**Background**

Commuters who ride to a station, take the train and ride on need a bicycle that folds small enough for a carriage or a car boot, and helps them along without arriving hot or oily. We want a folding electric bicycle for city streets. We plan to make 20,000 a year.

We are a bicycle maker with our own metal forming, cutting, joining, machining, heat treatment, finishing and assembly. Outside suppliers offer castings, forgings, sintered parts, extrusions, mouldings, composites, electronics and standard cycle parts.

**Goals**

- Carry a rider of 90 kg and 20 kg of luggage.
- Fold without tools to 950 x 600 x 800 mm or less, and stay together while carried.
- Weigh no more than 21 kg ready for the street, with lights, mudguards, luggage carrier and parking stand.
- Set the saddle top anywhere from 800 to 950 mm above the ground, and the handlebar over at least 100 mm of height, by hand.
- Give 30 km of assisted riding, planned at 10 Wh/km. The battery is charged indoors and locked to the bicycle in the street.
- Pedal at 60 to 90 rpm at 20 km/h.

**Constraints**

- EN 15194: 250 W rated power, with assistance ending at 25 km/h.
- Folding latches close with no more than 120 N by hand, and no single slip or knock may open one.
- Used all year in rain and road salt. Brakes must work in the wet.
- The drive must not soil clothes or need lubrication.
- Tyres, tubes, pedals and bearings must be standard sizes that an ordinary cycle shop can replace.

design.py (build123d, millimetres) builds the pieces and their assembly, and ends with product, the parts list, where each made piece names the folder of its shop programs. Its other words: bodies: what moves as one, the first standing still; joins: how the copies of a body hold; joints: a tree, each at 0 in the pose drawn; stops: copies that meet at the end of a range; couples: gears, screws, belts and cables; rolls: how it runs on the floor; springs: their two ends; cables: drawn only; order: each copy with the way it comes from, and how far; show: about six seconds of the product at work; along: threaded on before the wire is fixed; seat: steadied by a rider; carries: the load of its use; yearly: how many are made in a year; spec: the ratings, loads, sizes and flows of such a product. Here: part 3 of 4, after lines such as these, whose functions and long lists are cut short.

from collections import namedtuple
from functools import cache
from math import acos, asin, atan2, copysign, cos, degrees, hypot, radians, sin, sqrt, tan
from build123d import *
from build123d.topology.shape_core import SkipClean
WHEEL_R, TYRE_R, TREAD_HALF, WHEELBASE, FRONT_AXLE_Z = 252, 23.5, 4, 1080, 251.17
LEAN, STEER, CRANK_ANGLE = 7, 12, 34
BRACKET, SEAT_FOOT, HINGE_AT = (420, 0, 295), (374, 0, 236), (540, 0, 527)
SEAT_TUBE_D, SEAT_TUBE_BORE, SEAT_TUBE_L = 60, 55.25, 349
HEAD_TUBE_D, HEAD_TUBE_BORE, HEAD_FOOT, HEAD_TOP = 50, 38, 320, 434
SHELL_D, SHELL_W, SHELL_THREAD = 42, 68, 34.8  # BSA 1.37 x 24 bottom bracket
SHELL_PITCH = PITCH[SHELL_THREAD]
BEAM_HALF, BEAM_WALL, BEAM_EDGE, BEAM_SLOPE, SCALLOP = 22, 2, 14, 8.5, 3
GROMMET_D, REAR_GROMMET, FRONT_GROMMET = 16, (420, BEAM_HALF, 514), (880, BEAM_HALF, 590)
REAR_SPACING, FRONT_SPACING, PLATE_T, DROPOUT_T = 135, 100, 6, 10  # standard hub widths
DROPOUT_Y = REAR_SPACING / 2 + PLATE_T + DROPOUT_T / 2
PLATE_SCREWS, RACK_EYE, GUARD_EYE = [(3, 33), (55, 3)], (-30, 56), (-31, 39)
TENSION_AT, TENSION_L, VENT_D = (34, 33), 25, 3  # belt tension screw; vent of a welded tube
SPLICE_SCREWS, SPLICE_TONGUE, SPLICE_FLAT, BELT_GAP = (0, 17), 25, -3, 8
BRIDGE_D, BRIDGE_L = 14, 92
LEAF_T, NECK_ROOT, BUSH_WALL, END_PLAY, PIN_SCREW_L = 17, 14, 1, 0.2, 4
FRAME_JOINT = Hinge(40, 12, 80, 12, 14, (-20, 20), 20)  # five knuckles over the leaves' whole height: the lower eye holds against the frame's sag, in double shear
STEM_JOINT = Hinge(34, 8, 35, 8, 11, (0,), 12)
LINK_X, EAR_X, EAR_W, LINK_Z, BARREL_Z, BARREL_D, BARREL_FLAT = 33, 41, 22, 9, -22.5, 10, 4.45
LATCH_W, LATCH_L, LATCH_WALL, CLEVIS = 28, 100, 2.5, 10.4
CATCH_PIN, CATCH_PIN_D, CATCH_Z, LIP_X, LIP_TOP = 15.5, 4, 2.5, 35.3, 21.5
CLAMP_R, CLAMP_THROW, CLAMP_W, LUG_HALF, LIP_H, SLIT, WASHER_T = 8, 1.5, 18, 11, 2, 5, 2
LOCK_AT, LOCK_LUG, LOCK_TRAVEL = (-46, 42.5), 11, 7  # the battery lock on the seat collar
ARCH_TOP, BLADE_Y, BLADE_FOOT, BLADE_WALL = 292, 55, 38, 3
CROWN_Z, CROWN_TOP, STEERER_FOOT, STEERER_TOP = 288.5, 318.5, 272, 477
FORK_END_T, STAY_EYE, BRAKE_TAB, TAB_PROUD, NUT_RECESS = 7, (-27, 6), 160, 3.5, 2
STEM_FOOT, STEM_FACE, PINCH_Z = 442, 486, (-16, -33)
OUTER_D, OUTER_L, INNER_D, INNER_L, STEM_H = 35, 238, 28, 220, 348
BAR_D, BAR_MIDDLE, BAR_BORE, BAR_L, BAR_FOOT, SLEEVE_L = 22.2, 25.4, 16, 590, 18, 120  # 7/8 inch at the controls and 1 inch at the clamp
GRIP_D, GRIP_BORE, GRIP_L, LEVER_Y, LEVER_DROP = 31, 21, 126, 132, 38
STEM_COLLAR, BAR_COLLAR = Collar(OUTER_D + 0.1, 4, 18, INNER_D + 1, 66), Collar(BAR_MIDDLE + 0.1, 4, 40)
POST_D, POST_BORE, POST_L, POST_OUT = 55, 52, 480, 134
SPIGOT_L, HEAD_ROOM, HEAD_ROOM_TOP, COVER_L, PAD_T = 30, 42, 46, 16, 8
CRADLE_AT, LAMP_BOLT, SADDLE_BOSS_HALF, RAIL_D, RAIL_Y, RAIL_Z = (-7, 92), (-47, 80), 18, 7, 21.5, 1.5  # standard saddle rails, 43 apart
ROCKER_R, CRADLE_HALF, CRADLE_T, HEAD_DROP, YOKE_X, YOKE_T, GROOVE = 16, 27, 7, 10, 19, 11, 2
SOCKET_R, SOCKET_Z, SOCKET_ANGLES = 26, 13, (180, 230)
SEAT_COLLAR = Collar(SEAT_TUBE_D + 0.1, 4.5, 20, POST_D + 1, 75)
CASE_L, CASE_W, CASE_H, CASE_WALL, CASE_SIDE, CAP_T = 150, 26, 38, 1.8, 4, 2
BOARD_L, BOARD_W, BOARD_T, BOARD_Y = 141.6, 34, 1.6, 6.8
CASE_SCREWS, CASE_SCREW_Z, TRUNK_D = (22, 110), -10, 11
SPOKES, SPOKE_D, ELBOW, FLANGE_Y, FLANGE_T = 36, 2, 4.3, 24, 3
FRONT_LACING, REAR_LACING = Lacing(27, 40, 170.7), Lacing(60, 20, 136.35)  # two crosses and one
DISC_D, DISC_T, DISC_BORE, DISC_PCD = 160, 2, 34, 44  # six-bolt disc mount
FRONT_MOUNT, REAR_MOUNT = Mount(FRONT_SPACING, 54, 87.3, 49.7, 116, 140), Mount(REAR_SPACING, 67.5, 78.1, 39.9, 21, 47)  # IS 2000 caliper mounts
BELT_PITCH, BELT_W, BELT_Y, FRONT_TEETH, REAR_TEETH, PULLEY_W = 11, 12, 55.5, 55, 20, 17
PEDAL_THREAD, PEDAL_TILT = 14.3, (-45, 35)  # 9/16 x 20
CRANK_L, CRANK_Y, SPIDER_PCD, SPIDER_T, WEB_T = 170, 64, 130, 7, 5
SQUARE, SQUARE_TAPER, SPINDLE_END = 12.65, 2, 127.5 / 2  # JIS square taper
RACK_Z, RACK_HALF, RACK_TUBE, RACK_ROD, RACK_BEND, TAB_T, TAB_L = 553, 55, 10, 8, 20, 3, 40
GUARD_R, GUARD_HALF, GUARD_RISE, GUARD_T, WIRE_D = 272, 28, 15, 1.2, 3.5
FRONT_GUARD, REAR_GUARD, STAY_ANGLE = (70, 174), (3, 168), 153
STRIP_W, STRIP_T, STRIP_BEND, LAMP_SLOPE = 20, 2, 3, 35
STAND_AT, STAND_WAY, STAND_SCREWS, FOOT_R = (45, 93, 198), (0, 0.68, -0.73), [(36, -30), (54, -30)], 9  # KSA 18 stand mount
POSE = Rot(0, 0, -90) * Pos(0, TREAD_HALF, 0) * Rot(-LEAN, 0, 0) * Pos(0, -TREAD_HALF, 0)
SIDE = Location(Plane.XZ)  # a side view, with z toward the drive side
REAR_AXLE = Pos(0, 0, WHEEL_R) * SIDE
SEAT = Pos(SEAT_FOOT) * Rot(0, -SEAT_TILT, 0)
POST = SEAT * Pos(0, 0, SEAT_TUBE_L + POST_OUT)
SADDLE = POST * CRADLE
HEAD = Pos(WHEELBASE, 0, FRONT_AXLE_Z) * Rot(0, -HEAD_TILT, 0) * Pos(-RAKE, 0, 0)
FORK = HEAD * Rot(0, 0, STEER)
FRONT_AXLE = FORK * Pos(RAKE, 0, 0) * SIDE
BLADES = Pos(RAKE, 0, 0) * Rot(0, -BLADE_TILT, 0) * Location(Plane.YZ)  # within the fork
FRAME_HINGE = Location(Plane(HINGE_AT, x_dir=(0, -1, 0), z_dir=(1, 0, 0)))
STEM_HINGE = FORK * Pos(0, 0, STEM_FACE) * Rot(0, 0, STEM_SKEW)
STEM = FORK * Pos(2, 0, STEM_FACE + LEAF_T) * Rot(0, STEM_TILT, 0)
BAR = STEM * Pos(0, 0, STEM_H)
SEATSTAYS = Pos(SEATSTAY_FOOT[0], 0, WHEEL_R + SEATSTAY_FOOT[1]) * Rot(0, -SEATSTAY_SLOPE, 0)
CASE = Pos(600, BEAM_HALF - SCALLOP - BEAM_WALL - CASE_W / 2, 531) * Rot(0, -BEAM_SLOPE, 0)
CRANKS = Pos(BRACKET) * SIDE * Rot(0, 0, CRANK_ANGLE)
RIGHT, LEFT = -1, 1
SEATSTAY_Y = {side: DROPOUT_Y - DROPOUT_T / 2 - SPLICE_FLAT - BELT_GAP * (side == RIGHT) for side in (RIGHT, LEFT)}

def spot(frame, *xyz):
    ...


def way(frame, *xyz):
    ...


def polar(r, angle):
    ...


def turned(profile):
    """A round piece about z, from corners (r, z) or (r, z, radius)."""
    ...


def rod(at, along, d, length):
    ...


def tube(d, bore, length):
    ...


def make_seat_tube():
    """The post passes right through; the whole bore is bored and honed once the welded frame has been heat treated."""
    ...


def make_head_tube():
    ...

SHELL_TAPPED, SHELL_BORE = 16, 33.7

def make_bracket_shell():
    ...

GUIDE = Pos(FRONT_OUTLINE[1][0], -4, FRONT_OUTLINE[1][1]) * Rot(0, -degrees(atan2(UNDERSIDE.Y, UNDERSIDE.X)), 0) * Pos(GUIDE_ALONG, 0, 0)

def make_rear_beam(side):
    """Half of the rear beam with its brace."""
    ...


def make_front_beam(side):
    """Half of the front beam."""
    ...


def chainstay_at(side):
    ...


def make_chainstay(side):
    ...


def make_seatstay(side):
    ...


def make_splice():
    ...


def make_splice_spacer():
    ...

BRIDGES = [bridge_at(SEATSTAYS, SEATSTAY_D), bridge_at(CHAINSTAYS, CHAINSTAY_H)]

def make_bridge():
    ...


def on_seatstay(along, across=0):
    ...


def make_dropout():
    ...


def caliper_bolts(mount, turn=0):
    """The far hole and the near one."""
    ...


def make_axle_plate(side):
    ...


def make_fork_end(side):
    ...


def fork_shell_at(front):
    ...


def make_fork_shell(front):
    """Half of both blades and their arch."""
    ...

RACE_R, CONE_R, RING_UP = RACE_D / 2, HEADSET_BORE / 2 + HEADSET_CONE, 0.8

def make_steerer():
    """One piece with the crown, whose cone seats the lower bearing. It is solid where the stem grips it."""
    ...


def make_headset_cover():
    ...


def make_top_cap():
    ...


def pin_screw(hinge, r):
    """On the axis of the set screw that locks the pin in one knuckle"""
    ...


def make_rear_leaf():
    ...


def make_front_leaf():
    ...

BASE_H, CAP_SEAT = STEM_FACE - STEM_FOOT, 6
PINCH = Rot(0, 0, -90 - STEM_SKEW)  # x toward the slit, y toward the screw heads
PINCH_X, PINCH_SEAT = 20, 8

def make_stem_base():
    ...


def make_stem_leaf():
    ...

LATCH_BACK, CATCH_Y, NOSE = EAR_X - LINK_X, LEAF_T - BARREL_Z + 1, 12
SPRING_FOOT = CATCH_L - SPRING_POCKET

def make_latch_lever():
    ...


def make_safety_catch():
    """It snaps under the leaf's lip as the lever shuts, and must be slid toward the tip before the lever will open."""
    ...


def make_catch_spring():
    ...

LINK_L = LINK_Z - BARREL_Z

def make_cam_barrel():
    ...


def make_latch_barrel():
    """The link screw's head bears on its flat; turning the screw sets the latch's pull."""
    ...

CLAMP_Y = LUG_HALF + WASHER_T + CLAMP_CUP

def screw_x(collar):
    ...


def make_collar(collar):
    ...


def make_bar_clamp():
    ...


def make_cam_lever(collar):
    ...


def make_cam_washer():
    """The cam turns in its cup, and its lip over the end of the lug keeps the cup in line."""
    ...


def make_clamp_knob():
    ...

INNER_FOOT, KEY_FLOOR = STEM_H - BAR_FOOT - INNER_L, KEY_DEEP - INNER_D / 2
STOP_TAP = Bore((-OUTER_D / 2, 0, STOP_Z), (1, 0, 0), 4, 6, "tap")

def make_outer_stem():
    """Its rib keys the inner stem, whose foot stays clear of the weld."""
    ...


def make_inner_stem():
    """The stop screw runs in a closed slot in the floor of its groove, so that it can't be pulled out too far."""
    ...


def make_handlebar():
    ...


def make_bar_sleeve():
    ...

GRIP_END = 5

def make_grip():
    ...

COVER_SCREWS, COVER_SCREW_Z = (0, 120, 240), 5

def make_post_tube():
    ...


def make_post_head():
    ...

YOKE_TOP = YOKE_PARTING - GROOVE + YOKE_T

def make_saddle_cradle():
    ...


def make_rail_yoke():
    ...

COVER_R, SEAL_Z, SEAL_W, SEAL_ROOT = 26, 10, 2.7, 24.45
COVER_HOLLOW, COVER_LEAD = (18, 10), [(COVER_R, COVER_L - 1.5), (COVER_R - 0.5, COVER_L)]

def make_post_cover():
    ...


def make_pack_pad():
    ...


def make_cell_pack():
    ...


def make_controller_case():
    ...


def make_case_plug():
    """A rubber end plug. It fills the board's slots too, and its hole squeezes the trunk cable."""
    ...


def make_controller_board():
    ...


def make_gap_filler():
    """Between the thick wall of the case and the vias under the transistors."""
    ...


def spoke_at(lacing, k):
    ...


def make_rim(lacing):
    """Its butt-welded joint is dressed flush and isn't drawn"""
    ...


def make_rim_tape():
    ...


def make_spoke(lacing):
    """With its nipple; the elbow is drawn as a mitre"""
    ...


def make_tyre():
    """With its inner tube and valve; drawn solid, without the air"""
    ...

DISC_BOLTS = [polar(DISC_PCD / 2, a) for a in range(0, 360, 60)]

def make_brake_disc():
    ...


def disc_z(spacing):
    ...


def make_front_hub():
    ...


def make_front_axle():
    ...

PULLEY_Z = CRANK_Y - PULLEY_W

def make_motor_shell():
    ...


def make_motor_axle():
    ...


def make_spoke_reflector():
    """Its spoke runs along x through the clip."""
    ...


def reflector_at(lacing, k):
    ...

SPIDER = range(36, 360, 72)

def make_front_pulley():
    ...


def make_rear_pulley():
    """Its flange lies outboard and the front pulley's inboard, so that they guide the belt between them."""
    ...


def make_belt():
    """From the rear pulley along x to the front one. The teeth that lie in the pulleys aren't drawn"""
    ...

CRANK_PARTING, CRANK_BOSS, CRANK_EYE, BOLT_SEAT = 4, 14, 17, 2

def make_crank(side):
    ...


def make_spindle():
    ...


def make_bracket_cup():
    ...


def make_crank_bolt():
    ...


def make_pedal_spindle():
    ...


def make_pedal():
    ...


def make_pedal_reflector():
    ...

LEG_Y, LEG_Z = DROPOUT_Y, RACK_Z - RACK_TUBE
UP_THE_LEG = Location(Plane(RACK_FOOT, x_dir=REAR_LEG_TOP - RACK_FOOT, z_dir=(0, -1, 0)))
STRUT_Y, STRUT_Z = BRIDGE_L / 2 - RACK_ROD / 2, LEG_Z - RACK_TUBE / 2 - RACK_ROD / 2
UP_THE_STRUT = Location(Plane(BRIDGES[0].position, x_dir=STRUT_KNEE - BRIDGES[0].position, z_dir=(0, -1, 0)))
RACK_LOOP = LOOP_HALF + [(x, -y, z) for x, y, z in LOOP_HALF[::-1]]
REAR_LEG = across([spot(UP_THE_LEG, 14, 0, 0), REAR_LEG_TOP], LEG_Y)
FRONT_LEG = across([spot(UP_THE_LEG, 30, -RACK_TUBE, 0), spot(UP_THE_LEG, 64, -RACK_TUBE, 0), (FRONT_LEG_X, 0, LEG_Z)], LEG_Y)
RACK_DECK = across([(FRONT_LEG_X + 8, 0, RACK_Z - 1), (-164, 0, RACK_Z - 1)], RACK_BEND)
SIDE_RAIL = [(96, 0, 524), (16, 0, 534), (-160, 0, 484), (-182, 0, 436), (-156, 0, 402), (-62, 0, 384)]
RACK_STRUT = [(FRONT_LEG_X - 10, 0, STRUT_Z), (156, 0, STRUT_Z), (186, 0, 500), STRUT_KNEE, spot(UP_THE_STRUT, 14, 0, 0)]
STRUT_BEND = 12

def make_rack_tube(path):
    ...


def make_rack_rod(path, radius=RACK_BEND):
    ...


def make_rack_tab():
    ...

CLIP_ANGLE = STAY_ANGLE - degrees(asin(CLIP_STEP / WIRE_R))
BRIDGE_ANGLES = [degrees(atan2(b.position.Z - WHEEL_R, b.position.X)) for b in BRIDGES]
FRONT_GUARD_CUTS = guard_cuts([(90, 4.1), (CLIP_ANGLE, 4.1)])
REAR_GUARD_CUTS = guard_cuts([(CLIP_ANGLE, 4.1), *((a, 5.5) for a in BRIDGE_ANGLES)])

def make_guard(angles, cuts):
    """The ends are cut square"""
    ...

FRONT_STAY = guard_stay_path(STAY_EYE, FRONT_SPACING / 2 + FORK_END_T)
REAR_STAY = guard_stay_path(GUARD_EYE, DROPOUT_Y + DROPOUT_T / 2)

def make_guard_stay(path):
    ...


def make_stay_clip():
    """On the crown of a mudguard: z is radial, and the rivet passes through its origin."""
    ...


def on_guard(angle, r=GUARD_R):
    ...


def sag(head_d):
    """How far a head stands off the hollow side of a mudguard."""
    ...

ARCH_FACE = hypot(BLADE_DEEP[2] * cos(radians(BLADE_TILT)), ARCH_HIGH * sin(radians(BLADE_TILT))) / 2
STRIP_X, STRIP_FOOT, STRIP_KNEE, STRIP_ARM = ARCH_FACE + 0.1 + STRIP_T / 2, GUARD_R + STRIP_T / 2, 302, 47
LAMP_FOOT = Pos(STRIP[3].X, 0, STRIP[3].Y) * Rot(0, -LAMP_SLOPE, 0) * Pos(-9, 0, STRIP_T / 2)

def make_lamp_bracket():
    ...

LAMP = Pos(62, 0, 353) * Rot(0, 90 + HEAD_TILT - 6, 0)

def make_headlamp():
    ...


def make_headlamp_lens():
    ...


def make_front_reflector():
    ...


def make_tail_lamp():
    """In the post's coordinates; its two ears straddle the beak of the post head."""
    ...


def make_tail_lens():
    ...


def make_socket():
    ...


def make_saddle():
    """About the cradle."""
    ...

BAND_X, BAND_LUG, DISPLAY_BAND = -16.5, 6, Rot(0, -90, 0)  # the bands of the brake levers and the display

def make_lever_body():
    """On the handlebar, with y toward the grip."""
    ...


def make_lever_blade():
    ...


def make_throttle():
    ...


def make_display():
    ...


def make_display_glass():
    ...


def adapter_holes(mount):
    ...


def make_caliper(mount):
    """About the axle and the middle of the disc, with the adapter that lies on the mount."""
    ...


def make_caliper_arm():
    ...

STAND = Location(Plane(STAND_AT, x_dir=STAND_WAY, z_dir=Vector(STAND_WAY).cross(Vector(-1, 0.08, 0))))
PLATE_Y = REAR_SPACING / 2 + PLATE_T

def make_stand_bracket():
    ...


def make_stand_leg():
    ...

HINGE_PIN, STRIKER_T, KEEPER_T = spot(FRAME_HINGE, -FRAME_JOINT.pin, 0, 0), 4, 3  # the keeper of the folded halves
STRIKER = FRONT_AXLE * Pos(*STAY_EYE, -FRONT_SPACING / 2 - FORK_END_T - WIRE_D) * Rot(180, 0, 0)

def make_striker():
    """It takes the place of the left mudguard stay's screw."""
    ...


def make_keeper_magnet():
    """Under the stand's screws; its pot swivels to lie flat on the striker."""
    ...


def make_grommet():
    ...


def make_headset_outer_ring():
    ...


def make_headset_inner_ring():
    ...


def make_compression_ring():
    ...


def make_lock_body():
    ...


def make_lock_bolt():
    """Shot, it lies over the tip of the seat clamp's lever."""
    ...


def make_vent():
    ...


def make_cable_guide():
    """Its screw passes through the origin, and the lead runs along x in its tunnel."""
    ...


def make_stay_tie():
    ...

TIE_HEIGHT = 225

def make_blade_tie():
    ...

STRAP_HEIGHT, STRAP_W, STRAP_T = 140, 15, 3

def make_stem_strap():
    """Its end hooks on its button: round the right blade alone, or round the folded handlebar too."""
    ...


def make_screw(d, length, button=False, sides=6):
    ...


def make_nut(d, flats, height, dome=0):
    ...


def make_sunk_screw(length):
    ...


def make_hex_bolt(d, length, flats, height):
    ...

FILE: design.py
def make_tapping_screw():
    return turned([(0, -9.5), (1.75, -9.5), (1.75, 0), (3.5, 0), (3.5, 2.6, 1.5), (0, 2.6)])


def make_rivet(grip):
    return turned([(0, -grip - 2.4), (2, -grip - 1.8), (3.5, -grip), (2, -grip), (2, 0), (3.5, 0), (2, 1.8), (0, 2.4)])


def make_pin(d, length):
    return rod((0, 0, 0), (0, 0, 1), d, length)

def make_bush(hinge):
    return Pos(0, 0, -hinge.eye_l / 2) * tube(hinge.pin_d + 2 * BUSH_WALL, hinge.pin_d + 0.08, hinge.eye_l)


def make_seal():
    return Solid.make_torus(25, 1)


# ---- Where the repeated parts lie

def axis_at(frame, at, out):
    """A screw, nut or washer whose z points out from the work."""
    return frame * Location(Plane(at, z_dir=out))


def names(piece, *numbers):
    return [f"{piece}-{k}" for k in numbers]


def all_of(piece, count):
    return names(piece, *range(1, count + 1))


BIKE, SIDES = Location(), (RIGHT, LEFT)
UP, DOWN, OUT = (0, 0, 1), (0, 0, -1), {RIGHT: (0, -1, 0), LEFT: (0, 1, 0)}
HINGES = [(FRAME_HINGE, FRAME_JOINT), (STEM_HINGE, STEM_JOINT)]
LATCHES = [frame * Location(Plane((LINK_X, 0, BARREL_Z), x_dir=(0, 1, 0), z_dir=(1, 0, 0))) for frame, _ in HINGES]
CATCHES = [place * Pos(0, CATCH_Y, 0) for place in LATCHES]
LATCH_PINS = [frame * Location(Plane((LINK_X, 0, BARREL_Z), x_dir=UP, z_dir=(0, 1, 0))) for frame, _ in HINGES]
CLAMPS = [(SEAT * Pos(0, 0, SEAT_TUBE_L + LIP_H - SEAT_COLLAR.height / 2), SEAT_COLLAR),
          (STEM * Pos(0, 0, OUTER_L + LIP_H - STEM_COLLAR.height / 2) * Rot(180, 0, 0), STEM_COLLAR),
          (BAR * Location(Plane((0, 0, 0), x_dir=(-1, 0, 1), z_dir=(0, 1, 0))), BAR_COLLAR)]
CAMS = [frame * Pos(screw_x(collar), CLAMP_Y, 0) for frame, collar in CLAMPS]
LEVERS = [BAR * Location(Plane((0, s * LEVER_Y, 0), x_dir=way(Rot(0, LEVER_DROP, 0), 1, 0, 0), z_dir=way(Rot(0, LEVER_DROP, 0), 0, 0, s))) for s in SIDES]
DISPLAY = BAR * Pos(0, 80, 0) * Rot(0, -10, 0)
BAND_SCREWS = [place * Pos(BAND_X, 0, BAND_LUG) for place in (*LEVERS, DISPLAY * DISPLAY_BAND)]
AXLES = [(FRONT_AXLE, FRONT_LACING, FRONT_SPACING), (REAR_AXLE, REAR_LACING, REAR_SPACING)]
CALIPERS = [axle * Pos(0, 0, disc_z(m.spacing)) * Rot(0, 0, m.pads) for axle, m in ((FRONT_AXLE, FRONT_MOUNT), (REAR_AXLE, REAR_MOUNT))]
HEADSET = [HEAD * Pos(0, 0, HEAD_FOOT), HEAD * Pos(0, 0, HEAD_TOP) * Rot(180, 0, 0)]
LOCK = axis_at(CLAMPS[0][0], (*LOCK_AT, 0), (-1, 0, 0))
YOKES = [SADDLE * Pos(x, 0, 0) for x in (YOKE_X, -YOKE_X)]
STAY_TIES = [chainstay_at(LEFT) * Location(Plane.YZ.offset(x)) for x in (70, 140)]
BLADE_TIE = FORK * BLADES * Location(Plane((BLADE_Y, TIE_HEIGHT, 0), x_dir=(1, 0, 0), z_dir=(0, -1, 0)))
STRAP = FORK * BLADES * Location(Plane((-BLADE_Y, STRAP_HEIGHT, 0), x_dir=(1, 0, 0), z_dir=(0, -1, 0)))
REFLECTOR_SPOKES = (28, 20)
CRANK_AT = {s: CRANKS * Rot(0, 90 + 90 * s, 0) * Pos(0, 0, CRANK_Y) for s in SIDES}
PEDALS = [CRANK_AT[s] * Pos(CRANK_L, 0, CRANK_EYE) * Rot(0, 0, s * (CRANK_ANGLE - tilt)) for s, tilt in zip(SIDES, PEDAL_TILT)]
BELT = REAR_AXLE * Pos(0, 0, BELT_Y) * Rot(0, 0, degrees(atan2(BRACKET[2] - WHEEL_R, BRACKET[0])))
SPLICE_AT = {s: SEATSTAYS * Location(Plane((0, s * SEATSTAY_Y[s], 0), x_dir=(0, s, 0), z_dir=(1, 0, 0))) for s in SIDES}
DROPOUT_FACE, FORK_FACE = DROPOUT_Y + DROPOUT_T / 2, FRONT_SPACING / 2 + FORK_END_T
CASE_ENDS = [CASE * Location(Plane.YZ), CASE * Pos(CASE_L, 0, 0) * Rot(0, 180, 0) * Location(Plane.YZ)]
BOARD = CASE * Pos((CASE_L - BOARD_L) / 2, BOARD_Y, 0) * SIDE
CAP_Z = STEM_FACE - CAP_SEAT


def on_side(axle, at, width, side):
    """A fastener on the outside of a dropout or fork end."""
    return axis_at(axle, (*at, -side * width), (0, 0, -side))

if __name__ == "__main__":
    spoke_front, spoke_rear, tyre = make_spoke(FRONT_LACING), make_spoke(REAR_LACING), make_tyre()
    m5, m6 = make_screw(5, 10, True), make_screw(6, 16, True)
    dropout, splice, bridge, latch, tab = make_dropout(), make_splice(), make_bridge(), make_latch_lever(), make_rack_tab()
    assembly = Compound(children=[
        POSE * SEAT * make_seat_tube(),  # Seat tube-1
        POSE * SEAT * make_rear_beam(RIGHT),  # Rear beam right-1
        POSE * SEAT * make_rear_beam(LEFT),  # Rear beam left-1
        POSE * Pos(BRACKET) * SIDE * Pos(0, 0, -SHELL_W / 2) * make_bracket_shell(),  # Bracket shell-1
        POSE * FRAME_HINGE * make_rear_leaf(),  # Rear leaf-1
        POSE * chainstay_at(RIGHT) * make_chainstay(RIGHT),  # Chainstay right-1
        POSE * chainstay_at(LEFT) * make_chainstay(LEFT),  # Chainstay left-1
        POSE * SEATSTAYS * make_seatstay(RIGHT),  # Seatstay right-1
        POSE * SEATSTAYS * make_seatstay(LEFT),  # Seatstay left-1
        *[POSE * SPLICE_AT[s] * splice for s in SIDES],  # Splice
        *[POSE * REAR_AXLE * Pos(0, 0, -s * DROPOUT_Y) * dropout for s in SIDES],  # Dropout
        *[POSE * place * bridge for place in BRIDGES],  # Bridge
        POSE * SPLICE_AT[RIGHT] * make_splice_spacer(),  # Splice spacer-1

        *[POSE * on_side(REAR_AXLE, on_seatstay(x), DROPOUT_FACE, RIGHT) * make_screw(5, 25, True) for x in SPLICE_SCREWS],  # Spacer screw, thread lock
        *[POSE * on_side(REAR_AXLE, on_seatstay(x), DROPOUT_FACE, LEFT) * make_screw(5, 16, True) for x in SPLICE_SCREWS],  # Splice screw, thread lock
        POSE * REAR_AXLE * Pos(0, 0, REAR_SPACING / 2) * make_axle_plate(RIGHT),  # Axle plate right-1
        POSE * REAR_AXLE * Pos(0, 0, -PLATE_Y) * make_axle_plate(LEFT),  # Axle plate left-1
        *[POSE * on_side(REAR_AXLE, at, DROPOUT_FACE, s) * m6 for s in SIDES for at in PLATE_SCREWS],  # Plate screw, thread lock
        *[POSE * axis_at(REAR_AXLE, (PLATE_SCREWS[0][0] + 3 + TENSION_L, TENSION_AT[1], -s * DROPOUT_Y), (1, 0, 0)) * rod((0, 0, 0), DOWN, 5, TENSION_L) for s in SIDES],  # Tension screw, thread lock
        POSE * FRAME_HINGE * make_front_leaf(),  # Front leaf-1
        POSE * HEAD * make_front_beam(RIGHT),  # Front beam right-1
        POSE * HEAD * make_front_beam(LEFT),  # Front beam left-1
        POSE * HEAD * Pos(0, 0, HEAD_FOOT) * make_head_tube(),  # Head tube-1
        *[POSE * axis_at(FRAME_HINGE, (-FRAME_JOINT.pin, y, 0), OUT[LEFT]) * make_bush(FRAME_JOINT) for y in FRAME_JOINT.eyes],  # Hinge bush
        POSE * axis_at(STEM_HINGE, (-STEM_JOINT.pin, 0, 0), OUT[LEFT]) * make_bush(STEM_JOINT),  # Stem bush-1
        POSE * axis_at(FRAME_HINGE, (-FRAME_JOINT.pin, -FRAME_JOINT.width / 2, 0), OUT[LEFT]) * make_pin(FRAME_JOINT.pin_d, FRAME_JOINT.width),  # Frame pin-1
        POSE * axis_at(STEM_HINGE, (-STEM_JOINT.pin, -STEM_JOINT.width / 2, 0), OUT[LEFT]) * make_pin(STEM_JOINT.pin_d, STEM_JOINT.width),  # Stem pin-1
        *[POSE * place * latch for place in LATCHES],  # Latch lever
        *[POSE * place * make_latch_barrel() for place in LATCH_PINS],  # Latch barrel
        *[POSE * axis_at(place, (-BARREL_FLAT, 0, 0), (-1, 0, 0)) * make_screw(6, 40) for place in LATCH_PINS],  # Link screw, thread lock
        *[POSE * place * make_safety_catch() for place in CATCHES],  # Safety catch
        *[POSE * axis_at(place, (0, SPRING_FOOT, CATCH_Z), (0, 1, 0)) * make_catch_spring() for place in CATCHES],  # Catch spring
        *[POSE * axis_at(place, (-LATCH_W / 2, CATCH_PIN, CATCH_Z), (1, 0, 0)) * make_pin(CATCH_PIN_D, LATCH_W) for place in CATCHES],  # Catch pin
        *[POSE * axis_at(frame, pin_screw(h, h.pin_d / 2 + PIN_SCREW_L), (-1, 0, 0)) * rod((0, 0, 0), DOWN, 4, PIN_SCREW_L) for frame, h in HINGES],  # Pin screw, thread lock
        *[POSE * place * make_headset_outer_ring() for place in HEADSET],  # Headset outer ring
        *[POSE * place * make_headset_inner_ring() for place in HEADSET],  # Headset inner ring
        POSE * FORK * Pos(0, 0, HEAD_TOP) * make_compression_ring(),  # Compression ring-1
        POSE * FORK * make_steerer(),  # Steerer-1
        POSE * FORK * fork_shell_at(True) * make_fork_shell(True),  # Fork shell front-1
        POSE * FORK * fork_shell_at(False) * make_fork_shell(False),  # Fork shell back-1
        POSE * FRONT_AXLE * Pos(0, 0, FORK_FACE - FORK_END_T / 2) * make_fork_end(RIGHT),  # Fork end right-1
        POSE * FRONT_AXLE * Pos(0, 0, FORK_END_T / 2 - FORK_FACE) * make_fork_end(LEFT),  # Fork end left-1
        POSE * FORK * Pos(0, 0, HEAD_TOP + RING_UP) * make_headset_cover(),  # Headset cover-1
        POSE * STEM_HINGE * make_stem_base(),  # Stem base-1
        *[POSE * axis_at(STEM_HINGE * PINCH, (PINCH_X, PINCH_SEAT, z), OUT[LEFT]) * make_screw(6, 20) for z in PINCH_Z],  # Pinch screw
        POSE * FORK * Pos(0, 0, CAP_Z) * make_top_cap(),  # Top cap-1
        POSE * FORK * Pos(0, 0, CAP_Z + 4) * make_screw(6, 25),  # Preload screw-1
        POSE * STEM_HINGE * make_stem_leaf(),  # Stem leaf-1
        POSE * STEM * make_outer_stem(),  # Outer stem-1
        POSE * STEM * Pos(0, 0, INNER_FOOT) * make_inner_stem(),  # Inner stem-1
        POSE * axis_at(STEM, STOP_TAP.at, (-1, 0, 0)) * make_screw(4, 8, True),  # Stop screw, thread lock-1
        POSE * CLAMPS[0][0] * make_collar(SEAT_COLLAR),  # Seat collar-1
        POSE * LOCK * make_lock_body(),  # Lock body, thread lock-1
        POSE * LOCK * make_lock_bolt(),  # Lock bolt-1
        POSE * CLAMPS[1][0] * make_collar(STEM_COLLAR),  # Stem collar-1
        POSE * CLAMPS[2][0] * make_bar_clamp(),  # Bar clamp-1
        POSE * CAMS[0] * make_cam_lever(SEAT_COLLAR),  # Seat cam lever-1
        *[POSE * place * make_cam_lever(STEM_COLLAR) for place in CAMS[1:]],  # Stem cam lever
        *[POSE * place * Rot(0, 0, 90) * make_cam_barrel() for place in CAMS],  # Cam barrel
        *[POSE * place * Pos(LINK_L, 0, 0) * make_cam_barrel() for place in LATCH_PINS],  # Cam barrel
        *[POSE * place * Pos(0, LUG_HALF - CLAMP_Y, 0) * Rot(-90, 0, 0) * make_cam_washer() for place in CAMS],  # Cam washer
        *[POSE * axis_at(place, (0, -LUG_HALF - CLAMP_Y, 0), OUT[RIGHT]) * make_screw(6, 35, True, 5) for place in CAMS[::2]],  # Clamp screw, thread lock
        POSE * axis_at(CAMS[1], (0, 2, 0), OUT[LEFT]) * rod((0, 0, 0), DOWN, 6, 45),  # Clamp stud, thread lock-1
        POSE * axis_at(CAMS[1], (0, -LUG_HALF - CLAMP_Y, 0), OUT[RIGHT]) * make_clamp_knob(),  # Clamp knob-1
        POSE * axis_at(BAR, (0, -BAR_L / 2, 0), OUT[LEFT]) * make_handlebar(),  # Handlebar-1
        POSE * axis_at(BAR, (0, 0, 0), OUT[LEFT]) * make_bar_sleeve(),  # Bar sleeve-1
        *[POSE * axis_at(BAR, (0, s * (BAR_L / 2 + GRIP_END - GRIP_L), 0), OUT[s]) * make_grip() for s in SIDES],  # Grip
        *[POSE * place * make_lever_body() for place in LEVERS],  # Brake lever body
        *[POSE * place * make_lever_blade() for place in LEVERS],  # Brake lever blade
        POSE * BAR * Pos(0, -160, 0) * Rot(0, -25, 0) * make_throttle(),  # Throttle-1
        *[POSE * place * make_screw(4, 2 * BAND_LUG) for place in BAND_SCREWS],  # Band screw
        POSE * DISPLAY * make_display(),  # Display-1
        POSE * DISPLAY * make_display_glass(),  # Display glass-1
        POSE * POST * make_post_tube(),  # Post tube-1
        POSE * POST * make_post_head(),  # Post head-1
        POSE * POST * Pos(0, 0, -POST_L) * make_post_cover(),  # Post cover-1
        POSE * axis_at(POST, (0, 0, COVER_HOLLOW[1] - POST_L), DOWN) * make_vent(),  # Vent-1
        POSE * POST * Pos(0, 0, SEAL_Z + SEAL_W / 2 - POST_L) * make_seal(),  # Post seal-1
        *[POSE * axis_at(POST, (*polar(POST_D / 2 - 0.15, a), COVER_SCREW_Z - POST_L), (*polar(1, a), 0)) * rod((0, 0, 0), DOWN, 4, 8) for a in COVER_SCREWS],  # Cover screw, thread lock
        POSE * POST * Pos(0, 0, COVER_L + PAD_T - POST_L) * make_cell_pack(),  # Cell pack-1
        *[POSE * POST * Pos(0, 0, z - 1) * make_pack_pad() for z in (COVER_L - POST_L, -SPIGOT_L - PAD_T)],  # Pack pad
        *[POSE * axis_at(POST, (*polar(SOCKET_R, a), SOCKET_Z), (*polar(1, a), 0)) * make_socket() for a in SOCKET_ANGLES],  # Socket
        POSE * SADDLE * make_saddle(),  # Saddle-1
        POSE * SADDLE * make_saddle_cradle(),  # Saddle cradle-1
        *[POSE * place * make_rail_yoke() for place in YOKES],  # Rail yoke
        *[POSE * place * Pos(0, 0, YOKE_TOP) * tube(12, 6.4, 4) for place in YOKES],  # Rail washer
        *[POSE * place * Pos(0, 0, YOKE_TOP + 4) * make_hex_bolt(6, 40, 10, 4) for place in YOKES],  # Rail bolt, thread lock
        POSE * POST * make_tail_lamp(),  # Tail lamp-1
        POSE * POST * make_tail_lens(),  # Tail lens-1
        POSE * axis_at(POST, (LAMP_BOLT[0], -SADDLE_BOSS_HALF - 5, LAMP_BOLT[1]), OUT[RIGHT]) * make_screw(5, 55),  # Tail lamp screw-1
        POSE * axis_at(POST, (LAMP_BOLT[0], SADDLE_BOSS_HALF + 5, LAMP_BOLT[1]), OUT[LEFT]) * make_nut(5, 8, 6.2),  # Tail lamp nut-1
        POSE * CASE * make_controller_case(),  # Controller case-1
        POSE * BOARD * make_controller_board(),  # Controller board-1
        POSE * BOARD * make_gap_filler(),  # Gap filler-1
        *[POSE * place * make_case_plug() for place in CASE_ENDS],  # Case plug
        *[POSE * axis_at(CASE, (x, CASE_W / 2 + BEAM_WALL, CASE_SCREW_Z), OUT[LEFT]) * make_screw(4, 6, True) for x in CASE_SCREWS],  # Case screw, thread lock
        *[POSE * axis_at(BIKE, point, OUT[LEFT]) * make_grommet() for point in (REAR_GROMMET, FRONT_GROMMET)],  # Grommet
        POSE * GUIDE * make_cable_guide(),  # Cable guide-1
        POSE * axis_at(GUIDE, (0, 0, -2), DOWN) * make_tapping_screw(),  # Guide screw-1
        *[POSE * place * make_stay_tie() for place in STAY_TIES],  # Stay tie
        POSE * BLADE_TIE * make_blade_tie(),  # Blade tie-1
        POSE * STRAP * make_stem_strap(),  # Stem strap-1
        POSE * FRONT_AXLE * make_rim(FRONT_LACING),  # Front rim-1
        POSE * REAR_AXLE * make_rim(REAR_LACING),  # Rear rim-1
        POSE * FRONT_AXLE * make_front_hub(),  # Front hub-1
        POSE * FRONT_AXLE * make_front_axle(),  # Front axle-1
        POSE * REAR_AXLE * make_motor_shell(),  # Motor shell-1
        POSE * REAR_AXLE * make_motor_axle(),  # Motor axle-1
        *[POSE * FRONT_AXLE * spoke_at(FRONT_LACING, k) * spoke_front for k in range(SPOKES)],  # Front spoke
        *[POSE * REAR_AXLE * spoke_at(REAR_LACING, k) * spoke_rear for k in range(SPOKES)],  # Rear spoke
        *[POSE * axle * make_rim_tape() for axle, _, _ in AXLES],  # Rim tape
        *[POSE * axle * tyre for axle, _, _ in AXLES],  # Tyre
        *[POSE * axle * reflector_at(lacing, k) * make_spoke_reflector() for (axle, lacing, _), k in zip(AXLES, REFLECTOR_SPOKES)],  # Spoke reflector
        *[POSE * axle * Pos(0, 0, disc_z(spacing)) * make_brake_disc() for axle, _, spacing in AXLES],  # Brake disc

        *[POSE * axis_at(axle, (*at, disc_z(spacing) - DISC_T / 2), DOWN) * m5 for axle, _, spacing in AXLES for at in DISC_BOLTS],  # Disc screw, thread lock
        *[POSE * on_side(FRONT_AXLE, (0, 0), FORK_FACE - NUT_RECESS, s) * tube(20, 10.5, 2) for s in SIDES],  # Front washer
        *[POSE * on_side(FRONT_AXLE, (0, 0), FORK_FACE - NUT_RECESS + 2, s) * make_nut(10, 16, 8.4) for s in SIDES],  # Front nut
        *[POSE * on_side(REAR_AXLE, (0, 0), PLATE_Y, s) * tube(24, 13, 2.5) for s in SIDES],  # Rear washer
        POSE * on_side(REAR_AXLE, (0, 0), PLATE_Y + 2.5, RIGHT) * make_nut(12, 18, 9.6, 24),  # Rear nut right-1
        POSE * on_side(REAR_AXLE, (0, 0), PLATE_Y + 2.5, LEFT) * make_nut(12, 18, 10.8),  # Rear nut left-1
        POSE * CALIPERS[0] * make_caliper(FRONT_MOUNT),  # Front caliper-1
        POSE * CALIPERS[1] * make_caliper(REAR_MOUNT),  # Rear caliper-1
        *[POSE * place * make_caliper_arm() for place in CALIPERS],  # Caliper arm
        *[POSE * on_side(FRONT_AXLE, at, FORK_FACE + TAB_PROUD, LEFT) * m6 for at in caliper_bolts(FRONT_MOUNT)],  # Caliper screw, thread lock
        *[POSE * on_side(REAR_AXLE, at, PLATE_Y, LEFT) * make_sunk_screw(16) for at in caliper_bolts(REAR_MOUNT)],  # Sunk caliper screw, thread lock
        POSE * CRANKS * make_spindle(),  # Spindle-1
        POSE * CRANKS * make_bracket_cup(),  # Bracket cup right-1
        POSE * CRANKS * Rot(0, 180, 0) * make_bracket_cup(),  # Bracket cup left-1
        POSE * CRANK_AT[RIGHT] * make_crank(RIGHT),  # Crank right-1

        POSE * CRANK_AT[LEFT] * make_crank(LEFT),  # Crank left-1
        *[POSE * CRANK_AT[s] * Pos(0, 0, BOLT_SEAT) * make_crank_bolt() for s in SIDES],  # Crank bolt
        POSE * CRANKS * Pos(0, 0, PULLEY_Z) * make_front_pulley(),  # Front pulley-1
        *[POSE * CRANK_AT[RIGHT] * Pos(*polar(SPIDER_PCD / 2, a), SPIDER_T) * make_screw(6, 20, True) for a in SPIDER],  # Pulley screw
        *[POSE * axis_at(CRANK_AT[RIGHT], (*polar(SPIDER_PCD / 2, a), -WEB_T), DOWN) * make_nut(6, 10, 7) for a in SPIDER],  # Pulley nut
        POSE * REAR_AXLE * Pos(0, 0, CRANK_Y) * Rot(180, 0, 0) * make_rear_pulley(),  # Rear pulley-1
        POSE * REAR_AXLE * Pos(0, 0, CRANK_Y) * tube(42, 30, 2.4),  # Lockring-1
        POSE * BELT * make_belt(),  # Belt-1
        POSE * PEDALS[0] * make_pedal_spindle(),  # Pedal spindle right-1
        POSE * PEDALS[1] * make_pedal_spindle(),  # Pedal spindle left-1
        *[POSE * place * make_pedal() for place in PEDALS],  # Pedal
        *[POSE * place * Rot(0, 0, a) * make_pedal_reflector() for place in PEDALS for a in (0, 180)],  # Pedal reflector
        POSE * make_rack_tube(RACK_LOOP),  # Rack loop-1
        POSE * make_rack_tube(REAR_LEG),  # Rack rear leg-1
        POSE * make_rack_tube(FRONT_LEG),  # Rack front leg-1
        POSE * make_rack_rod(RACK_DECK),  # Rack deck-1
        *[POSE * Pos(0, s * (LEG_Y + RACK_TUBE / 2 + RACK_ROD / 2), 0) * make_rack_rod(SIDE_RAIL) for s in SIDES],  # Rack rail
        *[POSE * Pos(0, s * STRUT_Y, 0) * make_rack_rod(RACK_STRUT, STRUT_BEND) for s in SIDES],  # Rack strut
        *[POSE * foot * Pos(0, 0, -s * (y + TAB_T / 2) - TAB_T / 2) * tab for foot, y in ((UP_THE_LEG, DROPOUT_FACE), (UP_THE_STRUT, BRIDGE_L / 2)) for s in SIDES],  # Rack tab
        *[POSE * on_side(foot, (0, 0), y + TAB_T, s) * make_screw(5, 12, True) for foot, y in ((UP_THE_LEG, DROPOUT_FACE), (UP_THE_STRUT, BRIDGE_L / 2)) for s in SIDES],  # Rack screw, thread lock
        POSE * FRONT_AXLE * make_guard(FRONT_GUARD, FRONT_GUARD_CUTS),  # Front mudguard-1
        POSE * REAR_AXLE * make_guard(REAR_GUARD, REAR_GUARD_CUTS),  # Rear mudguard-1
        POSE * FRONT_AXLE * make_guard_stay(FRONT_STAY),  # Front guard stay-1
        POSE * REAR_AXLE * make_guard_stay(REAR_STAY),  # Rear guard stay-1
        *[POSE * axle * on_guard(CLIP_ANGLE) * make_stay_clip() for axle, _, _ in AXLES],  # Stay clip
        *[POSE * axle * on_guard(CLIP_ANGLE, GUARD_R + 1) * make_rivet(2.4) for axle, _, _ in AXLES],  # Clip rivet
        POSE * on_side(FRONT_AXLE, STAY_EYE, FORK_FACE + WIRE_D, RIGHT) * m5,  # Stay screw, thread lock-1
        POSE * STRIKER * make_striker(),  # Striker, thread lock-1
        *[POSE * on_side(REAR_AXLE, GUARD_EYE, DROPOUT_FACE + WIRE_D, s) * m5 for s in SIDES],  # Stay screw, thread lock
        *[POSE * REAR_AXLE * on_guard(a, GUARD_R - GUARD_T - sag(9.5)) * Rot(180, 0, 0) * m5 for a in BRIDGE_ANGLES],  # Guard screw, thread lock
        POSE * FORK * make_lamp_bracket(),  # Lamp bracket-1
        POSE * FRONT_AXLE * on_guard(90, GUARD_R + STRIP_T) * make_rivet(3.4),  # Bracket rivet-1
        POSE * axis_at(FORK, (STRIP_X + STRIP_T / 2, 0, CROWN_Z), (1, 0, 0)) * make_screw(6, 55),  # Crown bolt-1
        POSE * axis_at(FORK, (-ARCH_FACE, 0, CROWN_Z), (-1, 0, 0)) * make_nut(6, 10, 7),  # Crown nut-1
        POSE * FORK * make_headlamp(),  # Headlamp-1
        POSE * FORK * LAMP * make_headlamp_lens(),  # Headlamp lens-1
        POSE * FORK * make_front_reflector(),  # Front reflector-1
        POSE * axis_at(FORK * LAMP_FOOT, (0, 0, -STRIP_T), DOWN) * tube(10, 5.3, 0.6),  # Lock washer-1
        POSE * axis_at(FORK * LAMP_FOOT, (0, 0, -STRIP_T - 0.6), DOWN) * make_screw(5, 12, True),  # Lamp screw-1
        POSE * make_stand_bracket(),  # Stand bracket-1
        POSE * STAND * make_stand_leg(),  # Stand leg-1
        POSE * make_keeper_magnet(),  # Keeper magnet-1
        *[POSE * on_side(REAR_AXLE, at, PLATE_Y + 10 + KEEPER_T, LEFT) * make_screw(6, 20, True) for at in STAND_SCREWS],  # Stand screw, thread lock
    ])


# ---- The product

def at(frame, *xyz):
    return [round(c, 3) for c in spot(POSE * frame, *xyz)]


def to(frame, *xyz):
    return [round(c, 6) for c in way(POSE * frame, *xyz)]


def made(material, finish, *pieces, **words):
    return {n: {"folder": n.lower().replace(" ", "_"), "material": material, "finish": finish, **words} for n in pieces}


def bought(name, finish, *pieces, **words):
    return {n: {"bought": name, "finish": finish, **words} for n in pieces}


def thread(male, d, pitch, first, last, **words):
    return {"male": male, "d": d, "pitch": pitch, "from": list(first), "to": list(last), **words}


def hinge(name, on, moves, frame, point, axis, **words):
    return {"name": name, "type": "hinge", "on": on, "moves": moves, "at": at(frame, *point), "axis": to(frame, *axis), **words}


def slide(name, on, moves, frame, point, axis, **words):
    return {**hinge(name, on, moves, frame, point, axis, **words), "type": "slide"}


def put(copies, frame, xyz, travel, **words):
    return {"put": copies if isinstance(copies, list) else [copies], "from": to(frame, *xyz), "travel": travel, **words}


def along(copies, frame, *moves):
    return {"put": copies if isinstance(copies, list) else [copies], "path": [[c * Vector(m).length for c in to(frame, *m)] for m in moves]}


def group(name, first, *steps):
    return {"group": name, "steps": [{"put": first if isinstance(first, list) else [first]}, *steps]}


def pair(piece, frame, travel, first=1, count=1):
    """Copies that come from the right, then their fellows from the left."""
    return [put(names(piece, *range(first + k * count, first + (k + 1) * count)), frame, OUT[s], travel) for k, s in enumerate(SIDES)]


def joined(how, piece, *others):
    return [[piece, other, how] for other in others]


X, BACK = (1, 0, 0), (-1, 0, 0)
GREY, BLACK, STEEL, RUBBER = "#66747f paint", "#1b1c1e paint", "stainless steel", "black rubber"
T6, T4, EXTRUDED = "aluminium 6061-T6", "aluminium 6061-T4", "aluminium 6063-T6"
DISC_THREADS = lambda spacing, depth: [thread(False, 5, 0.8, (*p, disc_z(spacing) + DISC_T / 2), (*p, disc_z(spacing) + DISC_T / 2 + depth)) for p in DISC_BOLTS]
CUP_THREAD = [thread(True, SHELL_THREAD, SHELL_PITCH, (0, 0, SHELL_W / 2), (0, 0, SHELL_W / 2 - 13))]
MOTOR, BOTTOM_BRACKET = "geared hub motor 36 V 250 W with freehub, 135 mm", "square-taper bottom bracket BSA 68 x 127.5 with pedal sensor"
LAMP_UNIT, TAIL_UNIT, DISPLAY_UNIT = "LED headlamp 36 V 3 W with reflector and M5 insert", "LED tail lamp 36 V 0.5 W with push switch", "e-bike display 36 V with power switch"
CALIPER_UNIT, LOCK_UNIT, PEDAL_UNIT = "mechanical disc caliper with pads, return spring and IS adapter", "key plunger lock M12 x 1", "platform pedals 9/16, right and left hand, with reflectors"
LEVER_UNIT = "brake lever with cut-off switch"
band_thread = lambda band: [thread(False, 4, 0.7, spot(band, BAND_X, 0, -0.75), spot(band, BAND_X, 0, -BAND_LUG))]
ADAPTER_THREADS = lambda mount: [thread(False, 6, 1, h.at, Vector(h.at) + Vector(0, 0, h.depth)) for h in adapter_holes(mount)]
PEDAL_TAP = (True, PEDAL_THREAD, 1.27, (0, 0, 0), (0, 0, -14))

PIECES = {
    **made(T6, GREY, "Seat tube", "Rear leaf", "Front leaf", "Head tube", "Chainstay right", "Chainstay left", "Seatstay right", "Seatstay left",
           "Splice", "Splice spacer", "Dropout", "Bridge", "Steerer", "Fork end right", "Fork end left"),
    **made(T6, GREY, "Bracket shell", threads=[thread(False, SHELL_THREAD, SHELL_PITCH, (0, 0, a), (0, 0, b)) for a, b in ((0, SHELL_TAPPED), (SHELL_W, SHELL_W - SHELL_TAPPED))]),
    **made(T4, GREY, "Rear beam right", "Rear beam left", "Front beam right", "Front beam left", "Fork shell front", "Fork shell back"),  # the pressings age to T6 in their weldments
    **made(T6, "#1b1c1e anodised", "Latch lever", "Headset cover", "Top cap", "Stem base", "Stem leaf", "Outer stem", "Inner stem", "Seat collar", "Stem collar",
           "Bar clamp", "Seat cam lever", "Stem cam lever", "Clamp knob", "Handlebar", "Bar sleeve", "Post cover", "Saddle cradle", "Front rim", "Rear rim"),
    **made("aluminium 7075-T73", BLACK, "Crank right", "Crank left"),
    **made(T6, BLACK, "Rack loop", "Rack rear leg", "Rack front leg", "Rack deck", "Rack rail", "Rack strut"),
    **made(T6, "#45474c anodised", "Post tube", "Post head"),
    **made(T4, BLACK, "Rack tab"),
    **made(EXTRUDED, BLACK, "Front mudguard", "Rear mudguard"),
    **made(EXTRUDED, "aluminium", "Controller case"),
    **made("structural steel S355", BLACK, "Axle plate right", "Axle plate left", "Lamp bracket"),
    **made("stainless steel 304", BLACK, "Front guard stay", "Rear guard stay"),
    **made("stainless steel 420", STEEL, "Latch barrel", "Cam barrel", "Brake disc", "Rail yoke"),
    **made("aluminium A380", BLACK, "Front pulley"),
    **made("sintered stainless steel", "blackened steel", "Rear pulley"),
    **made("sintered stainless steel", STEEL, "Safety catch"),
    **made("stainless steel 304", STEEL, "Catch spring"),
    **made("PA6-GF30", "black plastic", "Cam washer"),
    **made("rubber EPDM", RUBBER, "Grip", "Case plug"),
    **made("foam", "black foam", "Pack pad"),
    **made("FR4", "green plastic", "Controller board"),
    **bought("tyre 20 x 1.95 (50-406) with inner tube", RUBBER, "Tyre", material="rubber", grams=690),
    **bought("rim tape 406 x 20", RUBBER, "Rim tape", material="rubber"),
    **bought("spoke 2.0 x 172 with nipple", BLACK, "Front spoke", material="stainless steel 304", flexible=True),
    **bought("spoke 2.0 x 138 with nipple", BLACK, "Rear spoke", material="stainless steel 304", flexible=True),
    **bought("clip-on spoke reflector", "#ff8c0a plastic", "Spoke reflector", material="PC"),
    **bought("front disc hub, 100 mm, 36 holes", BLACK, "Front hub", material="aluminium", grams=170, threads=DISC_THREADS(FRONT_SPACING, 8.5)),
    **bought("front disc hub, 100 mm, 36 holes", STEEL, "Front axle", material="steel", threads=[thread(True, 10, 1, (0, 0, 51 * s), (0, 0, 70 * s)) for s in SIDES]),
    **bought(MOTOR, BLACK, "Motor shell", material="aluminium", grams=2000, threads=DISC_THREADS(REAR_SPACING, 10) + [thread(True, 30, 1, (0, 0, 63.5), (0, 0, 66.4))]),
    **bought(MOTOR, STEEL, "Motor axle", material="steel", threads=[thread(True, 12, 1.25, (0, 0, 68 * s), (0, 0, 89 * s)) for s in SIDES]),
    **bought("freehub lockring M30 x 1", BLACK, "Lockring", material="steel", threads=[thread(False, 30, 1, (0, 0, 0), (0, 0, 2.4))]),
    **bought("toothed belt, 11 mm pitch, 115 teeth, 12 wide", RUBBER, "Belt", material="rubber", grams=85),
    **bought(BOTTOM_BRACKET, STEEL, "Spindle", material="steel", threads=[thread(False, 8, 1, (0, 0, s * SPINDLE_END), (0, 0, s * (SPINDLE_END - 18))) for s in SIDES]),
    **bought(BOTTOM_BRACKET, BLACK, "Bracket cup right", "Bracket cup left", material="steel", grams=60, threads=CUP_THREAD),  # the right one has a left-hand thread
    **bought("crank bolt M8 x 1", STEEL, "Crank bolt", material="steel", threads=[thread(True, 8, 1, (0, 0, 0), (0, 0, -15))]),
    **bought(PEDAL_UNIT, STEEL, "Pedal spindle right", material="steel", threads=[thread(*PEDAL_TAP)]),
    **bought(PEDAL_UNIT, STEEL, "Pedal spindle left", material="steel", threads=[thread(*PEDAL_TAP, left=True)]),
    **bought(PEDAL_UNIT, "black plastic", "Pedal", material="PA6-GF30", grams=110),
    **bought(PEDAL_UNIT, "#e07a10 plastic", "Pedal reflector", material="PC"),
    **bought(LEVER_UNIT, BLACK, "Brake lever body", material="aluminium", threads=band_thread(Location())), **bought(LEVER_UNIT, BLACK, "Brake lever blade", material="aluminium"),
    **bought(CALIPER_UNIT, BLACK, "Front caliper", material="aluminium", threads=ADAPTER_THREADS(FRONT_MOUNT)),
    **bought(CALIPER_UNIT, BLACK, "Rear caliper", material="aluminium", threads=ADAPTER_THREADS(REAR_MOUNT)),
    **bought(CALIPER_UNIT, BLACK, "Caliper arm", material="steel"),
    **bought(LOCK_UNIT, STEEL, "Lock body, thread lock", material="brass", threads=[thread(True, 12, 1, (0, 0, 0), (0, 0, -LOCK_LUG))]),
    **bought(LOCK_UNIT, STEEL, "Lock bolt", material="stainless steel 304"),
    **bought("sealed pressure-relief vent M12 x 1 with membrane, opens at 0.3 bar", "black plastic", "Vent", material="PA6", threads=[thread(True, 12, 1, (0, 0, 0), (0, 0, -6))]),
    **bought("thermal gap filler, two-part silicone, 3 W/mK", "grey plastic", "Gap filler", material="silicone"),
    **bought("keeper magnet for folding bicycles, 80 N, on a swivel", BLACK, "Keeper magnet", material="steel", grams=45),
    **bought("striker for a keeper magnet, with M5 stud", BLACK, "Striker, thread lock", material="steel", threads=[thread(True, 5, 0.8, (0, 0, 0), (0, 0, -10))]),
    **bought("screw-on cable guide", "black plastic", "Cable guide", material="PA6"),
    **bought("cable tie 4 x 150", "black plastic", "Stay tie", "Blade tie", material="PA6", flexible=True),
    **bought("rubber strap 15 x 3 with button, 110 long", RUBBER, "Stem strap", material="rubber", flexible=True),
    **bought("clamp-on thumb throttle 5 V", "black plastic", "Throttle", material="PA6"),
    **bought(DISPLAY_UNIT, "black plastic", "Display", material="ASA", grams=90, threads=band_thread(DISPLAY_BAND)),
    **bought(DISPLAY_UNIT, "#27323c plastic", "Display glass", material="PC"),
    **bought(LAMP_UNIT, "#303236 plastic", "Headlamp", material="PC", grams=60, threads=[thread(False, 5, 0.8, LAMP_FOOT.position, spot(LAMP_FOOT, 0, 0, 12))]),
    **bought(LAMP_UNIT, "#f2f4f5 plastic", "Headlamp lens", "Front reflector", material="PC"),
    **bought(TAIL_UNIT, "black plastic", "Tail lamp", material="PC", grams=70),
    **bought(TAIL_UNIT, "#d8281c plastic", "Tail lens", material="PC"),
    **bought("saddle on 7 mm steel rails", "#34373c plastic", "Saddle", material="steel", grams=380),  # foam on a plastic shell; only the rails are steel
    **bought("cell pack 10S2P 21700, 36 V 9.6 Ah, with protection board, fuse and thermistor", "blue plastic", "Cell pack", grams=1550),
    **bought("sealed panel socket M12, keyed, 2 poles, 16 A", "#45474c plastic", "Socket", material="brass", threads=[thread(True, 12, 1, (0, 0, 0), (0, 0, -6))]),
    **bought("side stand KSA 18 with over-centre spring", BLACK, "Stand bracket", "Stand leg", material="aluminium"),
    **bought("sealed angular-contact headset bearing 41.8 x 30.2 x 7, 45 x 45", STEEL, "Headset outer ring", "Headset inner ring", material="steel"),
    **bought("split compression ring for a 1 1/8 inch headset", "aluminium", "Compression ring", material="aluminium"),
    **bought("cable grommet 12 x 16 x 2", RUBBER, "Grommet", material="rubber"),
    **bought("plain bush 12 x 14 x 20", "bronze", "Hinge bush", material="bronze"), **bought("plain bush 8 x 10 x 12", "bronze", "Stem bush", material="bronze"),
    **bought("mudguard stay clip", BLACK, "Stay clip", material="stainless steel 304"),
    **bought("ISO2338 12x80", STEEL, "Frame pin"), **bought("ISO2338 8x35", STEEL, "Stem pin"), **bought("ISO4026 M4x4", STEEL, "Pin screw, thread lock"),
    **bought("ISO4762 M4x12", BLACK, "Band screw"), **bought("ISO4762 M6x40 A4-80", STEEL, "Link screw, thread lock"), **bought("ISO2338 4x28", STEEL, "Catch pin"),
    **bought("ISO7380 M4x6", STEEL, "Case screw, thread lock"), **bought("ISO7380 M4x8", BLACK, "Stop screw, thread lock"), **bought("TAPPING 3.5x9.5", BLACK, "Guide screw"),
    **bought("ISO7380 M5x25", STEEL, "Spacer screw, thread lock"), **bought("ISO10642 M6x16", STEEL, "Sunk caliper screw, thread lock"),
    **bought("ISO7380 M5x10", STEEL, "Disc screw, thread lock", "Stay screw, thread lock", "Guard screw, thread lock"),
    **bought("ISO7380 M5x12", STEEL, "Rack screw, thread lock", "Lamp screw"), **bought("ISO7380 M5x16", STEEL, "Splice screw, thread lock"),
    **bought("ISO7380 M6x16", STEEL, "Plate screw, thread lock", "Caliper screw, thread lock"), **bought("ISO7380 M6x20", BLACK, "Pulley screw", "Stand screw, thread lock"),

    **bought("ISO4762 M5x55", STEEL, "Tail lamp screw"), **bought("ISO4762 M6x20", STEEL, "Pinch screw"),
    **bought("ISO7380 M6x35 with pinned five-sided security socket", STEEL, "Clamp screw, thread lock"), **bought("ISO4762 M6x25", STEEL, "Preload screw"),
    **bought("ISO4762 M6x55", STEEL, "Crown bolt"), **bought("ISO4017 M6x40", BLACK, "Rail bolt, thread lock"),
    **bought("ISO4026 M4x8", STEEL, "Cover screw, thread lock"), **bought("ISO4026 M5x25", STEEL, "Tension screw, thread lock"),
    **bought("ROD M6x45", STEEL, "Clamp stud, thread lock"), **bought("ISO7040 M5", STEEL, "Tail lamp nut"),
    **bought("ISO7040 M6", STEEL, "Pulley nut", "Crown nut"), **bought("spherical washer pair DIN 6319 M6", BLACK, "Rail washer", material="steel"),
    **bought("ISO4032 M10x1", STEEL, "Front nut"), **bought("DIN1587 M12x1.25", BLACK, "Rear nut right"), **bought("ISO4032 M12x1.25", BLACK, "Rear nut left"),
    **bought("toothed lock washer DIN 6798 M5", STEEL, "Lock washer", material="stainless steel 304"),
    **bought("ISO7089 M10", STEEL, "Front washer"), **bought("ISO7089 M12", BLACK, "Rear washer"),
    **bought("RIVET 4x2.4", BLACK, "Clip rivet"), **bought("RIVET 4x3.4", BLACK, "Bracket rivet"), **bought("ORING 48x2", RUBBER, "Post seal"),
}


def wheel(k, *parts):
    return [*parts, f"Rim tape-{k}", f"Tyre-{k}", f"Spoke reflector-{k}", f"Brake disc-{k}", *names("Disc screw, thread lock", *range(6 * k - 5, 6 * k + 1))]


BODIES = {
    "frame": ["Seat tube-1"],
    "front frame": ["Front leaf-1", "Front beam right-1", "Front beam left-1", "Head tube-1", *all_of("Hinge bush", 2), *all_of("Headset outer ring", 2),
                    "Controller case-1", "Controller board-1", "Gap filler-1", *all_of("Case plug", 2), *all_of("Case screw, thread lock", 2), "Grommet-2", "Cable guide-1", "Guide screw-1"],
    "frame link": ["Link screw, thread lock-1", "Latch barrel-1", "Cam barrel-4"], "frame latch": ["Latch lever-1", "Catch pin-1", "Catch spring-1"], "frame catch": ["Safety catch-1"],
